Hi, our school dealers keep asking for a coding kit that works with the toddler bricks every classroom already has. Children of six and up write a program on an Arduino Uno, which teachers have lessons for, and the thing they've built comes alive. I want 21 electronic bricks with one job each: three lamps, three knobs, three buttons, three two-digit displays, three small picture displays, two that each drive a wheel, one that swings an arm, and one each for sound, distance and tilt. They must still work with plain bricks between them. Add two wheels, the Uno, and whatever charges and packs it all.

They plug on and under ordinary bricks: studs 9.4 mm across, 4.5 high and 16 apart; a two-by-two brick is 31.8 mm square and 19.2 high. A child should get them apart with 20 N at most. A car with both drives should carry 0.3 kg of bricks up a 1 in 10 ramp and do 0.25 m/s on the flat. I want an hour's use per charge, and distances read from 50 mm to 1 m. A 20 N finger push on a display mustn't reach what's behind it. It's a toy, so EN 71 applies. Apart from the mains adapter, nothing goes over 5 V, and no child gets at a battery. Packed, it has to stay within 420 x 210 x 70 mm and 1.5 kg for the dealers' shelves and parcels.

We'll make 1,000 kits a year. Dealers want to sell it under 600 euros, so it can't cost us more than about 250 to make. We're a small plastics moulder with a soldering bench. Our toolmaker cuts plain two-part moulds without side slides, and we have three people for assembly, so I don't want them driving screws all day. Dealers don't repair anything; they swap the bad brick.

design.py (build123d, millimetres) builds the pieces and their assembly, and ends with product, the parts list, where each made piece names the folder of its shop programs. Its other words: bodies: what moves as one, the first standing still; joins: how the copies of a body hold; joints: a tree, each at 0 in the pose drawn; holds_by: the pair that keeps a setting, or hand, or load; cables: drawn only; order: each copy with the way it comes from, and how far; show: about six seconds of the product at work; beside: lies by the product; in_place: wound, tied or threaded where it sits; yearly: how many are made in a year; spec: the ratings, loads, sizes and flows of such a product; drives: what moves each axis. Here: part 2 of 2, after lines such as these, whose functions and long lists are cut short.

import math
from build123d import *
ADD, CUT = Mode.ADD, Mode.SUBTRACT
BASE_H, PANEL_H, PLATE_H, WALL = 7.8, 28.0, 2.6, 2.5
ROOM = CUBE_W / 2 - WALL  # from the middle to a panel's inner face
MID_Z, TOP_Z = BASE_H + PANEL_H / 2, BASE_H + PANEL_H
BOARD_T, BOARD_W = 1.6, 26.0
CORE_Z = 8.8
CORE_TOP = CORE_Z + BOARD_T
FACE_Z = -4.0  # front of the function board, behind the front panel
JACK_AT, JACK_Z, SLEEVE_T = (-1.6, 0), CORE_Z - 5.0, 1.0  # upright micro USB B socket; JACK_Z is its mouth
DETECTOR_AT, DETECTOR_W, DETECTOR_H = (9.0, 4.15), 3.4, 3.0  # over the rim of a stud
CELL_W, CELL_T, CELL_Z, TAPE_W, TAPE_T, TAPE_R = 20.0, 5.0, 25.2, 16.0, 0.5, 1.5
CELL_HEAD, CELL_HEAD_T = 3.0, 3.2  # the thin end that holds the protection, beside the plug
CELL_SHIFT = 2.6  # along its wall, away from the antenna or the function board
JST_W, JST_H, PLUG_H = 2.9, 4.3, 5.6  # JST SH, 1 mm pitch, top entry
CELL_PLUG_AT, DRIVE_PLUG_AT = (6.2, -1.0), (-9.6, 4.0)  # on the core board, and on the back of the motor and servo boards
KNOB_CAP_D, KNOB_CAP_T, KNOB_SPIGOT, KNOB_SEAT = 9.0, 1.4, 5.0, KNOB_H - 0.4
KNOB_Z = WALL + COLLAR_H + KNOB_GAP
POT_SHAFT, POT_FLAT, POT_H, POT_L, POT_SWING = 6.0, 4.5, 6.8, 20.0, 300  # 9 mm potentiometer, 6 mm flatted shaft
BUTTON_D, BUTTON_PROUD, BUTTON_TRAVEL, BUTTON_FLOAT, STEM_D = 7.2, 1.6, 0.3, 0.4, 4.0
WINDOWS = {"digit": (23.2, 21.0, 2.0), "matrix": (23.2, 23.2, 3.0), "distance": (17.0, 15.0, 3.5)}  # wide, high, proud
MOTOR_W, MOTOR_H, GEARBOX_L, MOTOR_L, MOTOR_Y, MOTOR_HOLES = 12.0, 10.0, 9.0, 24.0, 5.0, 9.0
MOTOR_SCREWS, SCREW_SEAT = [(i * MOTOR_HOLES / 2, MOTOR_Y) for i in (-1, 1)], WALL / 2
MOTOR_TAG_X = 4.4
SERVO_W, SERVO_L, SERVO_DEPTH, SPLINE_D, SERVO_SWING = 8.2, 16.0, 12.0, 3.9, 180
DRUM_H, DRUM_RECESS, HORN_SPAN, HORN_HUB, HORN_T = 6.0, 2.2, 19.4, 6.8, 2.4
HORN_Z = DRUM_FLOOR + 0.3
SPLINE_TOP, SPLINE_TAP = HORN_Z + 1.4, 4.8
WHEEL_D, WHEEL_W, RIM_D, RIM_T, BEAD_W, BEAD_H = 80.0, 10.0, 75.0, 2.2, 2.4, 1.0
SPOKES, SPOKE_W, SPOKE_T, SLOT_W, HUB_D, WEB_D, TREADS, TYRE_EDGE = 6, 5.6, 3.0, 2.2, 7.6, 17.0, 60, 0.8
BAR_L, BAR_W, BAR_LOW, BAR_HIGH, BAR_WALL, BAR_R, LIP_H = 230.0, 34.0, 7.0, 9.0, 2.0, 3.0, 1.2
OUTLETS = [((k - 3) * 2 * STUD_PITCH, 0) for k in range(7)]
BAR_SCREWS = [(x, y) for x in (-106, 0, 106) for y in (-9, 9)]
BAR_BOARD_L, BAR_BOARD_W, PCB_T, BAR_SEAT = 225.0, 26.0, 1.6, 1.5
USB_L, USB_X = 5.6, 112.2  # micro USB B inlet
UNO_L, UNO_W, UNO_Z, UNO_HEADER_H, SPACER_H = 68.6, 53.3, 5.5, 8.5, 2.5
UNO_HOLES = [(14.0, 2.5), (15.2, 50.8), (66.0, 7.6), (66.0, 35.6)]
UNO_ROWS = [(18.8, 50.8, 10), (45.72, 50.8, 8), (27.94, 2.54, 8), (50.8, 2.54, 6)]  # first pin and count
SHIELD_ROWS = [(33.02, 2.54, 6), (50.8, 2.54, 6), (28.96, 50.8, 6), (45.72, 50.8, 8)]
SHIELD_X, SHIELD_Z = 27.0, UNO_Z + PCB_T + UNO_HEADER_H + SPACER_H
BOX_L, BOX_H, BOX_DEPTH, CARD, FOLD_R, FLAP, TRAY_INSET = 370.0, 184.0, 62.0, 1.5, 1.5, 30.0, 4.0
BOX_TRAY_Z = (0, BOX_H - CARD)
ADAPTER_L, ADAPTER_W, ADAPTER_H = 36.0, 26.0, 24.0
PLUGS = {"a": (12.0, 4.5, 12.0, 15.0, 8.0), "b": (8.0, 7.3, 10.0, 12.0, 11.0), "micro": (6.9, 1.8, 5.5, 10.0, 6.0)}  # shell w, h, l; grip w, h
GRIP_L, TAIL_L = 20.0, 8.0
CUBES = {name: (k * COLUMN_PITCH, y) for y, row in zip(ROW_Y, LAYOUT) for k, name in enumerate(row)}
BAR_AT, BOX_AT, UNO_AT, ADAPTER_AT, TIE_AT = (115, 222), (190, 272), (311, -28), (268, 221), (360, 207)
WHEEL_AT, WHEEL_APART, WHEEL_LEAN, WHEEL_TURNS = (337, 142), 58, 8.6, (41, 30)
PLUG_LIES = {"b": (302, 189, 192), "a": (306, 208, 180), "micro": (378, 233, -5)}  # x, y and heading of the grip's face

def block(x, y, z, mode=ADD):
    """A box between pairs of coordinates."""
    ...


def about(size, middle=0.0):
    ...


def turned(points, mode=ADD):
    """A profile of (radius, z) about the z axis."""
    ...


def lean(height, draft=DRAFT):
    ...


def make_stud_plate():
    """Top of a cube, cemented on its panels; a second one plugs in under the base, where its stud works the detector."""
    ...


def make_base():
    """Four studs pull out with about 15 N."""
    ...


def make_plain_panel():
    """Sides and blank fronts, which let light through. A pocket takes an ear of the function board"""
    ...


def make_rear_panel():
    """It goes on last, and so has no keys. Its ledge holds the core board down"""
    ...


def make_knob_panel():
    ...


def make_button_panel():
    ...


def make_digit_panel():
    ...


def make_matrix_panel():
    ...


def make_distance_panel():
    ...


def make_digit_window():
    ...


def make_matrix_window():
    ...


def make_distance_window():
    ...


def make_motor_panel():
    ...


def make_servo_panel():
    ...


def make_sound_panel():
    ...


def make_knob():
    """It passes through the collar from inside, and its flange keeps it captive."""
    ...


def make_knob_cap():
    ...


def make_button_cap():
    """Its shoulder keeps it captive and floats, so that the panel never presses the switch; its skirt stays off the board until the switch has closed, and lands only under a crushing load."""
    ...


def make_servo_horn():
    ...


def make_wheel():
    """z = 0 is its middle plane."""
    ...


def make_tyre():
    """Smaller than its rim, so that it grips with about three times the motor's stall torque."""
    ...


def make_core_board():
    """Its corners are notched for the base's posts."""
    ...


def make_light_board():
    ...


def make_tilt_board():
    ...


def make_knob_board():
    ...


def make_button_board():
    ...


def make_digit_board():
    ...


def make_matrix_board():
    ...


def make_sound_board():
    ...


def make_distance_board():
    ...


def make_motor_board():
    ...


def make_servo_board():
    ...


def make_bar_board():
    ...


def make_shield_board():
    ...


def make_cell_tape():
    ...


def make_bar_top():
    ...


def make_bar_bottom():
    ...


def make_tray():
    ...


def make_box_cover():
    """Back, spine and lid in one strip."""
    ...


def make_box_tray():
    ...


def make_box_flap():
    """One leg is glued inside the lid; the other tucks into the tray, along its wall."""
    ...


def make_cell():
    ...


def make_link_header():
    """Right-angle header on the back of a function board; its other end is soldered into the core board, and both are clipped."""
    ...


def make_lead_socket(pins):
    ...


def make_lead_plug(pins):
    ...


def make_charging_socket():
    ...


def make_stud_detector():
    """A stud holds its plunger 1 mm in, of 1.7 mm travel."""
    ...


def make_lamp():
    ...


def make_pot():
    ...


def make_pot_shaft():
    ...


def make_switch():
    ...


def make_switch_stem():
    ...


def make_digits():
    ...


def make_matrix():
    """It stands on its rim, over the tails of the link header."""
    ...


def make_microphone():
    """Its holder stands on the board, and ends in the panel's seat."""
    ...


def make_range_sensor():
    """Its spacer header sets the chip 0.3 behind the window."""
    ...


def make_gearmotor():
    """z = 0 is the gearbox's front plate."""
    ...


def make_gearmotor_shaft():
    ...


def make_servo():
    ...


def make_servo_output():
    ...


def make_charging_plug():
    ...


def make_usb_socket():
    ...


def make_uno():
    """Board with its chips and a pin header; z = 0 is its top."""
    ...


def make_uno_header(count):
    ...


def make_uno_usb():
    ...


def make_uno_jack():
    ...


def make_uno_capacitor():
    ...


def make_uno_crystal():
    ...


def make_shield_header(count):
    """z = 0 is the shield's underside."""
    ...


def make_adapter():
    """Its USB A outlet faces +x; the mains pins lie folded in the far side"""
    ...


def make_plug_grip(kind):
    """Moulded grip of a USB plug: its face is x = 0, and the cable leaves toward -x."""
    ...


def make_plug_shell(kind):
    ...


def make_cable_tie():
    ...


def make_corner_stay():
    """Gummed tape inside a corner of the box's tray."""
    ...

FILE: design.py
def make_screw(d, length, head_d, head_h, point):
    """Pan head with a cross recess; the head bears on z = 0."""
    with BuildPart() as screw:
        turned([(0, -length), (d / 2 - min(point, 0.4 * d), -length), (d / 2, point - length), (d / 2, 0), (head_d / 2, 0), (head_d / 2, 0.5 * head_h), (0.32 * head_d, head_h), (0, head_h)])
        with PolarLocations(0, 2, 0, 180):
            block(about(0.5 * head_d), about(0.12 * head_d), (0.4 * head_h, head_h), CUT)
    return screw.part


# ---------------------------------------------------------------- places

def cubes(*words):
    """The cubes whose name has one of the words."""
    return [name for name in CUBES if set(words) & set(name.split())]


def but(*words):
    return [name for name in CUBES if name not in cubes(*words)]


def on_base(cube, x=0.0, y=0.0, z=0.0):
    return Location((*CUBES[cube], PLATE_H)) * Location((x, y, z))


def on_panel(cube, x=0.0, y=0.0, z=0.0, turn=0):
    """In the coordinates of the front panel, or of the panel so many degrees round from it."""
    return on_base(cube) * Rot(0, 0, turn) * Location((0, -ROOM, MID_Z), (90, 0, 0)) * Location((x, y, z))


def on_face(cube):
    return on_panel(cube, z=FACE_Z)


def cell_seat(cube):
    """The cell sticks to the rear panel, or to the right one where a motor needs the depth; the antenna is on the left."""
    shift, turn = (CELL_SHIFT, 90) if "motor" in cube else (-CELL_SHIFT, 180)
    return on_panel(cube, shift, CELL_Z - MID_Z, 0, turn) * Rot(0, 180, 0)


def cell_plug(cube):
    return on_base(cube, *CELL_PLUG_AT, CORE_TOP)


def drive_plug(cube):
    return on_panel(cube, *DRIVE_PLUG_AT, FACE_Z - BOARD_T) * Rot(0, 180, 0)


def plug_place(kind):
    x, y, heading = PLUG_LIES[kind]
    return Location((x, y, PLUGS[kind][4] / 2), (0, 0, heading))


BAR = Location((*BAR_AT, BAR_LOW))
BOX = Location((*BOX_AT, 0))
STAYS = [
    BOX * Location((i * (BOX_L / 2 - TRAY_INSET - CARD), BOX_DEPTH - 2 * CARD - FOLD_R, BOX_TRAY_Z[j > 0] - j * CARD), (0, 90 * k, 0))
    for k, (i, j) in enumerate(((-1, -1), (-1, 1), (1, 1), (1, -1)))
]
TRAY = Location((*UNO_AT, 0))
UNO = TRAY * Location((0, 0, UNO_Z + PCB_T))
SHIELD = TRAY * Location((0, 0, SHIELD_Z))
ADAPTER_PLUG = Location((ADAPTER_AT[0] + ADAPTER_L / 2, ADAPTER_AT[1], ADAPTER_H / 2), (0, 0, 180))
LEANING_Z = lean(WHEEL_D / 2 - TYRE_EDGE, WHEEL_LEAN) * math.cos(math.radians(WHEEL_LEAN)) + WHEEL_W / 2 * math.cos(math.radians(WHEEL_LEAN))
WHEELS = [
    Location((*WHEEL_AT, WHEEL_W / 2), (0, 0, WHEEL_TURNS[0])),
    Location((WHEEL_AT[0], WHEEL_AT[1] - WHEEL_APART, LEANING_Z), (WHEEL_LEAN, 0, 0)) * Rot(0, 0, WHEEL_TURNS[1]),
]

if __name__ == "__main__":
    plate, base, plain, rear = make_stud_plate(), make_base(), make_plain_panel(), make_rear_panel()
    core, header, jack, detector = make_core_board(), make_link_header(), make_charging_socket(), make_stud_detector()
    cell, tape, lamp, light_board = make_cell(), make_cell_tape(), make_lamp(), make_light_board()
    knob_panel, knob_board, pot, pot_shaft, knob, knob_cap = make_knob_panel(), make_knob_board(), make_pot(), make_pot_shaft(), make_knob(), make_knob_cap()
    button_panel, button_board, switch, stem, button_cap = make_button_panel(), make_button_board(), make_switch(), make_switch_stem(), make_button_cap()
    digit_panel, digit_board, digit_window, digits = make_digit_panel(), make_digit_board(), make_digit_window(), make_digits()
    matrix_panel, matrix_board, matrix_window, matrix = make_matrix_panel(), make_matrix_board(), make_matrix_window(), make_matrix()
    motor_panel, motor_board, gearmotor, shaft = make_motor_panel(), make_motor_board(), make_gearmotor(), make_gearmotor_shaft()
    wheel, tyre, outlet, capacitor = make_wheel(), make_tyre(), make_charging_plug(), make_uno_capacitor()
    motor_screw, bar_screw, tray_screw = make_screw(1.6, 3, 3.2, 1.3, 0.2), make_screw(2.2, 9.5, 4.2, 1.8, 1.7), make_screw(2.2, 6.5, 4.2, 1.8, 1.7)
    six_pins, eight_holes, a_grip, a_shell = make_shield_header(6), make_uno_header(8), make_plug_grip("a"), make_plug_shell("a")
    three_socket, three_plug, two_socket, two_plug = make_lead_socket(3), make_lead_plug(3), make_lead_socket(2), make_lead_plug(2)
    stay, cap_z = make_corner_stay(), KNOB_Z + KNOB_SEAT
    assembly = Compound(children=[
        *[on_base(c) * base for c in CUBES],  # Base
        *[on_base(c, z=-PLATE_H) * plate for c in CUBES],  # Foot plate
        *[on_base(c, z=TOP_Z) * plate for c in but("light")],  # Top plate
        *[on_base(c, z=TOP_Z) * plate for c in cubes("light")],  # Frosted top plate
        *[on_panel(c, turn=turn) * plain for c in CUBES for turn in (-90, 90)],  # Side panel
        *[on_panel(c, turn=180) * rear for c in CUBES],  # Rear panel
        *[on_base(c, z=CORE_Z) * core for c in CUBES],  # Core board
        *[on_face(c) * header for c in CUBES],  # Link header
        *[on_base(c, *JACK_AT) * jack for c in CUBES],  # Charging socket
        *[on_base(c, *DETECTOR_AT) * detector for c in CUBES],  # Stud detector
        *[cell_seat(c) * tape for c in CUBES],  # Cell tape
        *[cell_seat(c) * Pos(0, 0, TAPE_T) * cell for c in CUBES],  # Cell
        *[cell_plug(c) * three_socket for c in CUBES],  # Cell socket
        *[cell_plug(c) * three_plug for c in CUBES],  # Cell plug
        *[on_panel(c) * plain for c in cubes("light")],  # Frosted panel
        *[on_panel(c, z=FACE_Z - BOARD_T) * light_board for c in cubes("light")],  # Light board
        on_face("green light") * lamp,  # Green lamp-1
        on_face("warm light") * lamp,  # Warm lamp-1
        on_face("blue light") * lamp,  # Blue lamp-1
        *[on_panel(c) * knob_panel for c in cubes("knob")],  # Knob panel
        *[on_panel(c, z=FACE_Z - BOARD_T) * knob_board for c in cubes("knob")],  # Knob board
        *[on_face(c) * pot for c in cubes("knob")],  # Potentiometer
        *[on_face(c) * pot_shaft for c in cubes("knob")],  # Potentiometer shaft
        *[on_panel(c, z=KNOB_Z) * knob for c in cubes("knob")],  # Knob
        on_panel("red knob", z=cap_z) * knob_cap,  # Red knob cap-1
        on_panel("green knob", z=cap_z) * knob_cap,  # Green knob cap-1
        on_panel("blue knob", z=cap_z) * knob_cap,  # Blue knob cap-1
        *[on_panel(c) * button_panel for c in cubes("button")],  # Button panel
        *[on_panel(c, z=FACE_Z - BOARD_T) * button_board for c in cubes("button")],  # Button board
        *[on_face(c) * switch for c in cubes("button")],  # Switch
        *[on_face(c) * stem for c in cubes("button")],  # Switch stem
        on_panel("red button") * button_cap,  # Red button cap-1
        on_panel("green button") * button_cap,  # Green button cap-1
        on_panel("blue button") * button_cap,  # Blue button cap-1
        *[on_panel(c) * digit_panel for c in cubes("digit")],  # Digit panel
        *[on_panel(c) * digit_window for c in cubes("digit")],  # Digit window
        *[on_panel(c, z=FACE_Z - BOARD_T) * digit_board for c in cubes("digit")],  # Digit board
        on_face("blue digit") * digits,  # Blue digit display-1
        on_face("red digit") * digits,  # Red digit display-1
        on_face("green digit") * digits,  # Green digit display-1
        *[on_panel(c) * matrix_panel for c in cubes("matrix")],  # Matrix panel
        *[on_panel(c) * matrix_window for c in cubes("matrix")],  # Matrix window
        *[on_panel(c, z=FACE_Z - BOARD_T) * matrix_board for c in cubes("matrix")],  # Matrix board
        on_face("blue matrix") * matrix,  # Blue matrix display-1
        on_face("red matrix") * matrix,  # Red matrix display-1
        on_face("green matrix") * matrix,  # Green matrix display-1
        *[on_panel(c) * motor_panel for c in cubes("motor")],  # Motor panel
        *[on_panel(c, z=FACE_Z - BOARD_T) * motor_board for c in cubes("motor")],  # Motor board
        *[on_panel(c, y=MOTOR_Y) * gearmotor for c in cubes("motor")],  # Gearmotor
        *[on_panel(c, y=MOTOR_Y) * shaft for c in cubes("motor")],  # Gearmotor shaft
        *[on_panel(c, x, y, SCREW_SEAT) * motor_screw for c in cubes("motor") for x, y in MOTOR_SCREWS],  # Motor screw
        *[drive_plug(c) * two_socket for c in cubes("motor")],  # Motor socket
        *[drive_plug(c) * two_plug for c in cubes("motor")],  # Motor plug
        on_panel("servo") * make_servo_panel(),  # Servo panel-1
        on_panel("servo", z=FACE_Z - BOARD_T) * make_servo_board(),  # Servo board-1
        on_panel("servo") * make_servo(),  # Servo-1
        on_panel("servo") * make_servo_output(),  # Servo output-1
        drive_plug("servo") * three_socket,  # Servo socket-1
        drive_plug("servo") * three_plug,  # Servo plug-1
        on_panel("servo", z=HORN_Z) * make_servo_horn(),  # Servo horn-1
        on_panel("servo", z=HORN_Z + HORN_T) * make_screw(1.6, 5, 3.2, 1.3, 0.2),  # Horn screw-1
        on_panel("sound") * make_sound_panel(),  # Sound panel-1
        on_panel("sound", z=FACE_Z - BOARD_T) * make_sound_board(),  # Sound board-1
        on_face("sound") * make_microphone(),  # Microphone-1
        on_panel("distance") * make_distance_panel(),  # Distance panel-1
        on_panel("distance") * make_distance_window(),  # Distance window-1
        on_panel("distance", z=FACE_Z - BOARD_T) * make_distance_board(),  # Distance board-1
        on_face("distance") * make_range_sensor(),  # Range sensor-1
        on_panel("tilt") * plain,  # Tilt panel-1
        on_panel("tilt", z=FACE_Z - BOARD_T) * make_tilt_board(),  # Tilt board-1
        *[place * wheel for place in WHEELS],  # Wheel
        *[place * tyre for place in WHEELS],  # Tyre
        BAR * make_bar_bottom(),  # Bar bottom-1
        BAR * make_bar_top(),  # Bar top-1
        BAR * Pos(0, 0, -PCB_T) * make_bar_board(),  # Bar board-1
        *[BAR * Pos(x, y) * outlet for x, y in OUTLETS],  # Charging plug
        BAR * Pos(USB_X, 0) * make_usb_socket(),  # Bar inlet-1
        *[BAR * Location((x, y, -PCB_T - BAR_SEAT), (180, 0, 0)) * bar_screw for x, y in BAR_SCREWS],  # Bar screw
        TRAY * make_tray(),  # Tray-1
        UNO * make_uno(),  # Uno board-1
        UNO * make_uno_usb(),  # Uno USB socket-1
        UNO * make_uno_jack(),  # Uno jack-1
        UNO * Location((-1.8, 7.6, 6.5), (0, -90, 0)) * knob_cap,  # Jack cap-1
        UNO * Pos(19, 26.5) * make_uno_crystal(),  # Uno crystal-1
        *[UNO * Pos(x, 9.5) * capacitor for x in (18, 25)],  # Uno capacitor
        UNO * Pos(*UNO_ROWS[0][:2]) * make_uno_header(10),  # Uno long header-1
        *[UNO * Pos(x, y) * eight_holes for x, y, _ in UNO_ROWS[1:3]],  # Uno header
        UNO * Pos(*UNO_ROWS[3][:2]) * make_uno_header(6),  # Uno short header-1
        *[UNO * Pos(x, y) * tray_screw for x, y in UNO_HOLES],  # Tray screw
        SHIELD * make_shield_board(),  # Shield board-1
        *[SHIELD * Pos(x, y) * six_pins for x, y, _ in SHIELD_ROWS[:3]],  # Shield header
        SHIELD * Pos(*SHIELD_ROWS[3][:2]) * make_shield_header(8),  # Long shield header-1
        plug_place("b") * make_plug_grip("b"),  # B plug-1
        plug_place("b") * make_plug_shell("b"),  # B plug shell-1
        plug_place("a") * a_grip,  # A plug-1
        plug_place("a") * a_shell,  # A plug shell-1
        Pos(*TIE_AT) * make_cable_tie(),  # Cable tie-1
        Pos(*ADAPTER_AT) * make_adapter(),  # Adapter-1
        ADAPTER_PLUG * a_grip,  # White plug-1
        ADAPTER_PLUG * a_shell,  # White plug shell-1
        plug_place("micro") * make_plug_grip("micro"),  # Micro plug-1
        plug_place("micro") * make_plug_shell("micro"),  # Micro plug shell-1
        BOX * make_box_cover(),  # Box cover-1
        BOX * make_box_tray(),  # Box tray-1
        *[place * stay for place in STAYS],  # Corner stay
        BOX * make_box_flap(),  # Box flap-1
    ])

# ---------------------------------------------------------------- the product

UP, DOWN, FRONT, BACK, LEFT, RIGHT = [0, 0, 1], [0, 0, -1], [0, -1, 0], [0, 1, 0], [-1, 0, 0], [1, 0, 0]
WHITE, BLACK, FROSTED = "white plastic", "black plastic", "frosted clear plastic"
COLOURS = {"Red": "#d8262c", "Green": "#2f9e44", "Blue": "#1f6fe0"}


def kind(cube):
    return cube.split()[-1]


def common(piece, cube):
    """The copy of a piece that every cube has."""
    return f"{piece}-{list(CUBES).index(cube) + 1}"


def own(piece, cube):
    """The copy of a piece that only cubes of this kind have."""
    return f"{piece}-{cubes(kind(cube)).index(cube) + 1}"


def coloured(piece, cube):
    return f"{cube.split()[0].capitalize()} {piece}-1"


def front(cube):
    return own("Frosted panel" if kind(cube) == "light" else f"{kind(cube).capitalize()} panel", cube)


def board(cube):
    return own(f"{kind(cube).capitalize()} board", cube)


def sides(cube):
    return [f"Side panel-{2 * list(CUBES).index(cube) + k}" for k in (1, 2)]


def top(cube):
    return own("Frosted top plate", cube) if kind(cube) == "light" else f"Top plate-{but('light').index(cube) + 1}"


def copies(piece, count, first=1):
    return [f"{piece}-{k}" for k in range(first, first + count)]


def soldered(cube):
    """What stands on the front of the function board."""
    return {
        "light": [coloured("lamp", cube)], "digit": [coloured("digit display", cube)], "matrix": [coloured("matrix display", cube)],
        "knob": [own("Potentiometer", cube), own("Potentiometer shaft", cube)], "button": [own("Switch", cube), own("Switch stem", cube)],
        "sound": ["Microphone-1"], "distance": ["Range sensor-1"],
    }.get(kind(cube), [])


def drive_lead(cube):
    """The socket and plug of a motor or servo, if the cube has one."""
    return [[own(f"{kind(cube).capitalize()} {part}", cube) for part in ("socket", "plug")]] * (kind(cube) in ("motor", "servo"))


def spot(place, x=0.0, y=0.0, z=0.0):
    return [round(v, 2) for v in (place * Location((x, y, z))).position]


def put(names, way=None, travel=0):
    return {"put": names, **({"from": way, "travel": travel} if way else {})}


def cell_panel(cube):
    return sides(cube)[1] if "motor" in cube else common("Rear panel", cube)


def cube_joins(cube):
    base, core, rear = (common(piece, cube) for piece in ("Base", "Core board", "Rear panel"))
    # The shell is cemented shut all round, so that no child reaches the cell
    joins = [[panel, other, "glue"] for panel in (front(cube), *sides(cube), rear) for other in (base, top(cube))]
    joins += [[panel, top(cube), "snap"] for panel in (front(cube), *sides(cube), rear)]
    joins += [[common(part, cube), core, "solder"] for part in ("Link header", "Charging socket", "Stud detector", "Cell socket")]
    joins += [[common("Cell plug", cube), common("Cell socket", cube), "press"]]
    joins += [join for socket, plug in drive_lead(cube) for join in ([socket, board(cube), "solder"], [plug, socket, "press"])]
    joins += [[part, board(cube), "solder"] for part in [common("Link header", cube), *soldered(cube)[:1]]]
    joins += [[common("Cell tape", cube), other, "glue"] for other in (common("Cell", cube), cell_panel(cube))]
    joins += [[common("Foot plate", cube), base, "press"]]  # the studs' clutch, which a hand undoes
    joins += [[own(f"{kind(cube).capitalize()} window", cube), front(cube), "glue"]] * (kind(cube) in WINDOWS)
    return joins + {
        "knob": [[own("Knob", cube), own("Potentiometer shaft", cube), "press"], [coloured("knob cap", cube), own("Knob", cube), "glue"]],
        "servo": [["Servo-1", front(cube), "glue"]],
    }.get(kind(cube), [])


def cube_steps(cube):
    """The two boards are soldered together and laid on the base. The panels follow one by one, each onto its lugs: right, front, left, rear.
    The cell is stuck to its panel on the bench, and each plug goes in while its side of the cube is open."""
    (left, right), rear, motor = sides(cube), common("Rear panel", cube), kind(cube) == "motor"
    core = [put([common("Core board", cube)]), put([common("Cell socket", cube)], UP, 6), put([common("Charging socket", cube), common("Stud detector", cube)], DOWN, 10)]
    face = [put([board(cube)]), put([common("Link header", cube), *[socket for socket, _ in drive_lead(cube)]], BACK, 10)] + [put(soldered(cube), FRONT, 10)] * bool(soldered(cube))
    face += {
        "button": [put([coloured("button cap", cube)], FRONT, 12)],
        "knob": [put([own("Knob", cube)], FRONT, 16), put([coloured("knob cap", cube)], FRONT, 8)],
    }.get(kind(cube), [])
    panel = [put([front(cube)])]
    if kind(cube) in WINDOWS:
        panel += [put([own(f"{kind(cube).capitalize()} window", cube)], FRONT, 6)]
    if motor:
        panel += [put([own("Gearmotor", cube), own("Gearmotor shaft", cube)], BACK, 20), put(copies("Motor screw", 2, 2 * cubes("motor").index(cube) + 1), FRONT, 12)]
    if kind(cube) == "servo":
        panel += [put(["Servo-1", "Servo output-1"], BACK, 16), put(["Servo horn-1"], FRONT, 8), put(["Horn screw-1"], FRONT, 8)]
    cell = [put([cell_panel(cube)]), *[put([common(piece, cube)], LEFT if motor else FRONT, 10) for piece in ("Cell tape", "Cell")]]
    with_cell = [put([common("Cell plug", cube)], UP, 8), put([f"@{cube} cell"], RIGHT if motor else BACK, 12)]
    whole = [
        put([common("Base", cube)]), put([f"@{cube} boards"], UP, 12),
        *(with_cell if motor else [put([right], RIGHT, 8)]),
        put([f"@{cube} front"], FRONT, 35), *[put([plug], BACK, 8) for _, plug in drive_lead(cube)],
        put([left], LEFT, 8),
        *([put([rear], BACK, 8)] if motor else with_cell),
        put([top(cube)], UP, 8), put([common("Foot plate", cube)], DOWN, 8),
    ]
    groups = {"face": face, "boards": [*core, put([f"@{cube} face"], UP, 8)], "front": panel, "cell": cell, "cube": whole}
    return [*[{"group": f"{cube} {name}", "steps": steps} for name, steps in groups.items()], put([f"@{cube} cube"], UP, 50)]


def wire(colour, points, d=0.7):
    return {"d": d, "finish": f"{colour} plastic", "through": [["kit", list(point)] for point in points]}


def cube_wires(cube):
    """The cell's plus, minus and thermistor leads, with a loop that lets them be plugged in before its panel is closed; the motor's two and the servo's three."""
    wires, (x, y), plug_z, cell_face = [], CELL_PLUG_AT, CORE_TOP + PLUG_H, ROOM - TAPE_T - CELL_HEAD_T
    for k, colour in ((-1, "red"), (0, "black"), (1, "white")):
        if "motor" in cube:
            loop = [(cell_face, 10 - k, 16.4), (0, 10 - k, 16.2), (-4.6 + k, 5, 16), (-3 + k * 0.6, y + k + 1, 16)]
        else:
            loop = [(-5 + k, cell_face, 16.4), (-5.4 + k, 3.6, 16), (-3.6 + k * 0.6, y + k + 0.6, 16)]
        way = [*loop, (x - 6, y + k, 17), (x - 3.6, y + k, 18.2), (x - 1.2, y + k, 18.2), (x, y + k, plug_z)]
        wires.append(wire(colour, [spot(on_base(cube), *point) for point in way]))
    x, y = DRIVE_PLUG_AT
    plug = FACE_Z - BOARD_T - PLUG_H
    if "motor" in cube:
        for side, colour in ((1, "red"), (-1, "black")):
            tag, end = (side * MOTOR_TAG_X, MOTOR_Y, -MOTOR_L - 1), (x, y + side / 2, plug)
            round_the_back = [(4.2, 8.6, -25.5), (2.4, 11.4, -23.4), (-3, 11.6, -20.5), (-8.4, 9, -18)] if side > 0 else [(-7.2, 4.6, -24.4), (x, 3.8, -20.5)]
            wires.append(wire(colour, [spot(on_panel(cube), *point) for point in (tag, *round_the_back, (x, end[1], -13.6), end)]))
    if cube == "servo":
        for k, colour in ((-1, "orange"), (0, "red"), (1, "brown")):
            way = [(-1, y + k, -SERVO_DEPTH), (-2, y + k, -15.6), (-5.3, y + k, -17.6), (x + 1, y + k, -15.6), (x, y + k, plug)]
            wires.append(wire(colour, [spot(on_panel(cube), *point) for point in way]))
    return wires


def hank(start, end, loops):
    tails = [spot(place, -GRIP_L - TAIL_L) for place in (start, end)]
    return [tails[0], *[(TIE_AT[0] + x, TIE_AT[1] + y, z) for x, y, z in loops], tails[1]]


BLUE_HANK = [
    (-16, -5, 3.2), (0, -2.2, 2.8), (16, -10, 2.4), (36, -19, 2.4), (52, -13, 2.6), (46, -1, 5), (20, -2, 7), (0, -2.2, 7),
    (-18, 0, 11), (-40, 0, 13), (-54, 12, 17), (-44, 26, 19), (-22, 18, 13), (0, 2.2, 7),
    (16, 9, 8), (34, 20, 10), (52, 15, 9), (50, 3, 2.6), (24, 4, 2.4), (0, 2.2, 2.8), (-12, 1, 3.4),
]
WHITE_HANK = [(-32, 16, 7), (-16, 22, 2), (4, 18, 1.7), (18, 16, 1.7), (24, 34, 1.7), (4, 42, 1.7), (-22, 42, 1.7), (-28, 33, 1.7), (-20, 29, 2.4)]


def made(piece, material, finish, folder=None):
    return {piece: {"folder": folder or piece.lower().replace(" ", "_"), "material": material, "finish": finish}}


def bought(name, material, parts, **more):
    """The parts of one unit, each with its finish, its mass and, if it differs, its own material."""
    return {piece: {"bought": name, "material": (*other, material)[0], "finish": finish, "grams": grams, **more} for piece, (finish, grams, *other) in parts.items()}


def tapped(*holes):
    return [{"male": False, "d": 1.6, "pitch": 0.35, "from": [x, 0, z], "to": [x, 0, z - depth]} for x, z, depth in holes]


PIECES = [
    made("Base", "ABS", WHITE),
    *[made(piece, "ABS", WHITE, "stud_plate") for piece in ("Top plate", "Foot plate")],
    made("Frosted top plate", "PC", FROSTED, "frosted_plate"),
    # Side panels and button caps are tinted, the tilt panel is opal, and all let light through
    *[made(piece, "PC", finish, "plain_panel") for piece, finish in (("Side panel", "#27308f plastic"), ("Tilt panel", WHITE), ("Frosted panel", FROSTED))],
    *[made(f"{name} panel", "ABS", WHITE) for name in ("Rear", "Knob", "Button", "Digit", "Matrix", "Motor", "Servo", "Sound", "Distance")],
    *[made(f"{name} window", "PC", "clear") for name in ("Digit", "Matrix", "Distance")],
    made("Knob", "ABS", BLACK),
    *[made(f"{colour} knob cap", "ABS", f"{tint} plastic", "knob_cap") for colour, tint in COLOURS.items()],
    made("Jack cap", "ABS", BLACK, "knob_cap"),  # closes the Uno's own supply jack
    *[made(f"{colour} button cap", "PC", f"{tint} plastic", "button_cap") for colour, tint in COLOURS.items()],
    made("Servo horn", "ABS", "#77768a plastic"),
    *[made(f"{name} board", "FR4", "green plastic") for name in ("Core", "Knob", "Button", "Motor", "Servo", "Sound", "Distance", "Tilt", "Bar")],
    *[made(f"{name} board", "FR4", WHITE) for name in ("Light", "Digit", "Matrix")],
    made("Shield board", "FR4", "#1c2f6b plastic"),
    made("Cell tape", "foam", "grey foam"),
    made("Wheel", "ABS", "#e0202c plastic"),
    made("Tyre", "silicone", "black rubber"),
    made("Bar top", "ABS", WHITE),
    made("Bar bottom", "ABS", WHITE),
    made("Tray", "PC", "clear"),
    made("Box cover", "card", "white card"),
    made("Box tray", "card", "#f5a81c card"),
    made("Box flap", "card", "white card"),
    # The cell's pouch is aluminium foil faced with nylon
    bought("lithium polymer cell 502020, 3.7 V 150 mAh, 0.3 A peak, with protection and thermistor", "PA6", {"Cell": ("#c9ccd1 plastic", 3.8)}),
    bought("pin header 1 x 6, 2 mm pitch, right angle", "PA6", {"Link header": (BLACK, 0.2)}),
    *[bought(f"JST SH {part}, {pins} pins, 1 A", "PA6", {f"{name} {part}": ("#efe8d4 plastic", 0.1)}) for name, pins in (("Cell", 3), ("Motor", 2), ("Servo", 3)) for part in ("socket", "plug")],
    bought("micro USB B socket, upright, 5 V 1.8 A", "steel", {"Charging socket": ("steel", 0.3)}),
    bought("detector switch 5 V 10 mA", "PA6", {"Stud detector": (BLACK, 0.1)}),
    *[bought(f"LED 5050 {colour}, 3 V 20 mA", "PC", {f"{name} lamp": (f"{tint} plastic", 0.1)}) for name, colour, tint in (("Green", "green", "#20e090"), ("Warm", "warm white", "#ffd890"), ("Blue", "blue", "#3060ff"))],
    bought("potentiometer 9 mm, 10 kilohm, 300 degrees", "steel", {"Potentiometer": ("zinc steel", 1.8), "Potentiometer shaft": (BLACK, 0.6, "acetal (POM)")}),
    bought("tactile switch 6 x 6 with white lamp, 3 N, 12 V 50 mA", "PA6", {"Switch": (BLACK, 0.3), "Switch stem": ("clear", 0.1, "PC")}),
    *[bought(f"two-digit LED display 0.4 inch, common cathode, {colour.lower()}, 3 V", "PC", {f"{colour} digit display": ("#9c9cb4 plastic", 2.2)}, inside=f"{tint} plastic") for colour, tint in COLOURS.items()],
    *[bought(f"LED matrix 8 x 8, 20 mm, type 788AS, {colour.lower()}, 3 V", "PC", {f"{colour} matrix display": ("#8c8a98 plastic", 2.8)}, inside=f"{tint} plastic") for colour, tint in COLOURS.items()],
    bought("electret microphone 4.5 mm in a holder, 3 V", "aluminium", {"Microphone": (BLACK, 0.3)}),
    bought("time-of-flight sensor module VL53L0X, 30 to 1200 mm, 3.3 V 20 mA, on a 6 mm spacer header", "FR4", {"Range sensor": ("#8f86b8 plastic", 0.8)}),
    bought("gear motor N20, 150:1, 6 V 0.7 A", "steel", {"Gearmotor": ("zinc steel", 9)}, threads=tapped(*[(x, 0, 2.4) for x, _ in MOTOR_SCREWS])),
    bought("gear motor N20, 150:1, 6 V 0.7 A", "steel", {"Gearmotor shaft": ("steel", 0.7)}),
    bought("servo 2 g, 3.7 V 0.3 A, 0.05 N m", "ABS", {"Servo": (BLACK, 2.1)}),
    bought("servo 2 g, 3.7 V 0.3 A, 0.05 N m", "acetal (POM)", {"Servo output": (WHITE, 0.1)}, threads=tapped((0, SPLINE_TOP, SPLINE_TAP))),
    bought("micro USB B plug for docks, upright, 5 V 1.8 A", "steel", {"Charging plug": ("nickel", 0.6)}),
    bought("micro USB B socket, 5 V 1.8 A", "steel", {"Bar inlet": ("steel", 0.3)}),
    bought("Arduino Uno R3, 5 V", "FR4", {
        "Uno board": ("#0b3d45 plastic", 17), "Uno USB socket": ("steel", 3, "steel"), "Uno jack": (BLACK, 1.4, "PA6"), "Uno crystal": ("steel", 0.5, "steel"),
        "Uno capacitor": ("aluminium", 0.3, "aluminium"), "Uno long header": (BLACK, 0.7, "PA6"), "Uno header": (BLACK, 0.6, "PA6"), "Uno short header": (BLACK, 0.5, "PA6")}),
    bought("pin header 1 x 6, 2.54 mm pitch", "PA6", {"Shield header": (BLACK, 0.4)}),
    bought("pin header 1 x 8, 2.54 mm pitch", "PA6", {"Long shield header": (BLACK, 0.5)}),
    bought("USB B plug of the blue cable", "PVC", {"B plug": ("#1c3fae plastic", 5), "B plug shell": ("steel", 2, "steel")}),
    bought("USB A plug of the blue cable", "PVC", {"A plug": ("#1c3fae plastic", 5), "A plug shell": ("steel", 2, "steel")}),
    bought("USB A plug of the white cable", "PVC", {"White plug": (WHITE, 5), "White plug shell": ("steel", 2, "steel")}),
    bought("micro USB plug of the white cable", "PVC", {"Micro plug": (WHITE, 2), "Micro plug shell": ("steel", 0.4, "steel")}),
    bought("twist tie", "PVC", {"Cable tie": (WHITE, 0.2)}),
    bought("USB power adapter 5 V 2 A, double insulated", "PC", {"Adapter": (WHITE, 28)}),
    bought("gummed stay tape 25 mm", "card", {"Corner stay": ("#f5a81c card", 0.3)}),
    # The M1.6 screws have a locking patch
    {"Motor screw": {"bought": "ISO7045 M1.6x3"}, "Horn screw": {"bought": "ISO7045 M1.6x5"}},
    {"Bar screw": {"bought": "TAPPING 2.2x9.5"}, "Tray screw": {"bought": "TAPPING 2.2x6.5"}},
]
UNO_PARTS = ["Uno board-1", "Uno USB socket-1", "Uno jack-1", "Uno crystal-1", *copies("Uno capacitor", 2), "Uno long header-1", *copies("Uno header", 2), "Uno short header-1"]
SHIELD_HEADERS = [*copies("Shield header", 3), "Long shield header-1"]
PLUG_NAMES = ["B plug", "A plug", "White plug", "Micro plug"]

product = {
    "name": "Kit",
    "yearly": 1000,
    "pieces": {piece: entry for group in PIECES for piece, entry in group.items()},
    "bodies": {
        "kit": ["Base-1"],
        **{c: [own("Gearmotor shaft", c)] for c in cubes("motor")},
        "servo": ["Servo output-1", "Servo horn-1", "Horn screw-1"],
        **{c: [own("Potentiometer shaft", c), own("Knob", c), coloured("knob cap", c)] for c in cubes("knob")},
        **{c: [own("Switch stem", c), coloured("button cap", c)] for c in cubes("button")},
    },

    "joins": [
        *[join for c in CUBES for join in cube_joins(c)],
        *[[f"Tyre-{k}", f"Wheel-{k}", "snap"] for k in (1, 2)],  # stretched over the rim's bead
        *[[part, "Bar board-1", "solder"] for part in [*copies("Charging plug", len(OUTLETS)), "Bar inlet-1"]],
        *[[part, "Shield board-1", "solder"] for part in SHIELD_HEADERS],
        # The shield and the white cable are only plugged in
        *[[pins, holes, "press"] for pins, holes in zip(SHIELD_HEADERS, ["Uno header-2", "Uno short header-1", "Uno long header-1", "Uno header-1"])],
        ["White plug shell-1", "Adapter-1", "press"],
        *[[part, "Box tray-1", "glue"] for part in ["Box cover-1", *copies("Corner stay", 4)]],
        ["Box flap-1", "Box cover-1", "glue"],
        ["Jack cap-1", "Uno jack-1", "glue"],
    ],
    "joints": [
        *[{"name": c, "type": "hinge", "on": "kit", "moves": c, "at": spot(on_panel(c), y=MOTOR_Y), "axis": FRONT} for c in cubes("motor")],
        {"name": "servo", "type": "hinge", "on": "kit", "moves": "servo", "at": spot(on_panel("servo")), "axis": FRONT, "range": list(about(SERVO_SWING))},
        *[{"name": c, "type": "hinge", "on": "kit", "moves": c, "at": spot(on_panel(c)), "axis": BACK, "range": list(about(POT_SWING)), "holds_by": soldered(c)} for c in cubes("knob")],
        *[{"name": c, "type": "slide", "on": "kit", "moves": c, "at": spot(on_panel(c)), "axis": BACK, "range": [0, BUTTON_TRAVEL], "holds_by": soldered(c)} for c in cubes("button")],
    ],
    # The 6 V gearmotor gives 150 rpm, and 0.13 N m at 0.7 A: on the 3.7 V cell 90 rpm, and 0.05 N m at the 0.29 A that its driver lets through
    "drives": [
        *[{"joint": c, "by": [own("Gearmotor", c), own("Gearmotor shaft", c)], "rated": 0.02, "peak": 0.05, "speed": 540} for c in cubes("motor")],
        {"joint": "servo", "by": ["Servo-1", "Servo output-1"], "rated": 0.015, "peak": 0.05, "speed": 500},
    ],
    # Rails: adapter 5 V 2 A, white cable, bar (fuse 1.1 A), seven plugs, 0.1 A to the charger of each cube, whose lamp lights the right side until the cell is full.
    # In a cube: cell 3.7 V, three leads, fuse 0.5 A, then VBAT through the link header; 3.3 V 0.6 A for radio and sensors.
    # Plugging a cube on studs starts the 3.3 V, and the processor holds it on; it lets go at the hub's word, when idle or low, and before the kit is packed.
    # Motor: DRV8847 on VBAT, chopped at 0.29 A, two leads; it coasts when idle, and the processor reads its shunt and cuts a stall.
    # Servo: VBAT through a load switch with a soft start, 0.3 A, three leads. Displays: VBAT through a load switch, 0.11 A.
    # Lamps, displays, knobs, buttons and sensors are soldered to their function boards. Pulling a cube off its studs cuts the 3.3 V and stops its drive.
    # Controller: 5 V 0.5 A through the blue cable, which lies unplugged; the shield takes 5 V through its headers and makes 3.3 V for its radio.
    "cables": [
        *[lead for c in CUBES for lead in cube_wires(c)],
        wire("#1c3fae", hank(plug_place("b"), plug_place("a"), BLUE_HANK), 4),
        wire("white", hank(ADAPTER_PLUG, plug_place("micro"), WHITE_HANK), 3),
    ],
    "order": [
        *[step for c in CUBES for step in cube_steps(c)],
        *[step for k in (1, 2) for step in ({"group": f"wheel {k}", "steps": [put([f"Wheel-{k}"]), put([f"Tyre-{k}"], UP, 14)]}, put([f"@wheel {k}"], UP, 25))],
        put(["Bar bottom-1"], UP, 20),
        {"group": "bar board", "steps": [put(["Bar board-1"]), put([*copies("Charging plug", len(OUTLETS)), "Bar inlet-1"], UP, 8)]},
        put(["@bar board"], UP, 10), put(["Bar top-1"], UP, 18), put(copies("Bar screw", len(BAR_SCREWS)), DOWN, 18),
        put(["Tray-1"], UP, 20), put(UNO_PARTS, UP, 15), put(copies("Tray screw", len(UNO_HOLES)), UP, 20), put(["Jack cap-1"], LEFT, 8),
        {"group": "shield", "steps": [put(["Shield board-1"]), put(SHIELD_HEADERS, DOWN, 6)]},
        put(["@shield"], UP, 12),
        put(["Adapter-1"], UP, 30),
        *[put([f"{name}-1", f"{name} shell-1"], RIGHT if name == "White plug" else UP, 16) for name in PLUG_NAMES],
        {"put": ["Cable tie-1"], "in_place": "tied"},
        {"group": "box tray", "steps": [
            put(["Box tray-1"]), put(copies("Corner stay", 4), FRONT, BOX_DEPTH), put(["Box flap-1"], FRONT, BOX_DEPTH)]},
        put(["Box cover-1"], UP, 20), put(["@box tray"], LEFT, BOX_L),
    ],
    "beside": [*copies("Wheel", 2), *copies("Tyre", 2)],
    "show": [
        {"move": {c: BUTTON_TRAVEL for c in cubes("button")}, "seconds": 0.4},
        {"light": True, "move": {c: 0 for c in cubes("button")}, "seconds": 0.6},
        {"move": {"red knob": 140, "green knob": 140, "blue knob": 140, "left motor": 720, "right motor": -720, "servo": 90}, "seconds": 2},
        {"move": {"red knob": -140, "green knob": -140, "blue knob": -140, "left motor": 0, "right motor": 0, "servo": -90}, "seconds": 2},
        {"move": {"red knob": 0, "green knob": 0, "blue knob": 0, "left motor": 360, "right motor": 360, "servo": 0}, "seconds": 1},
    ],
    "spec": {"grams": 1200, "volts": 3.7, "run_hours": 1},
}
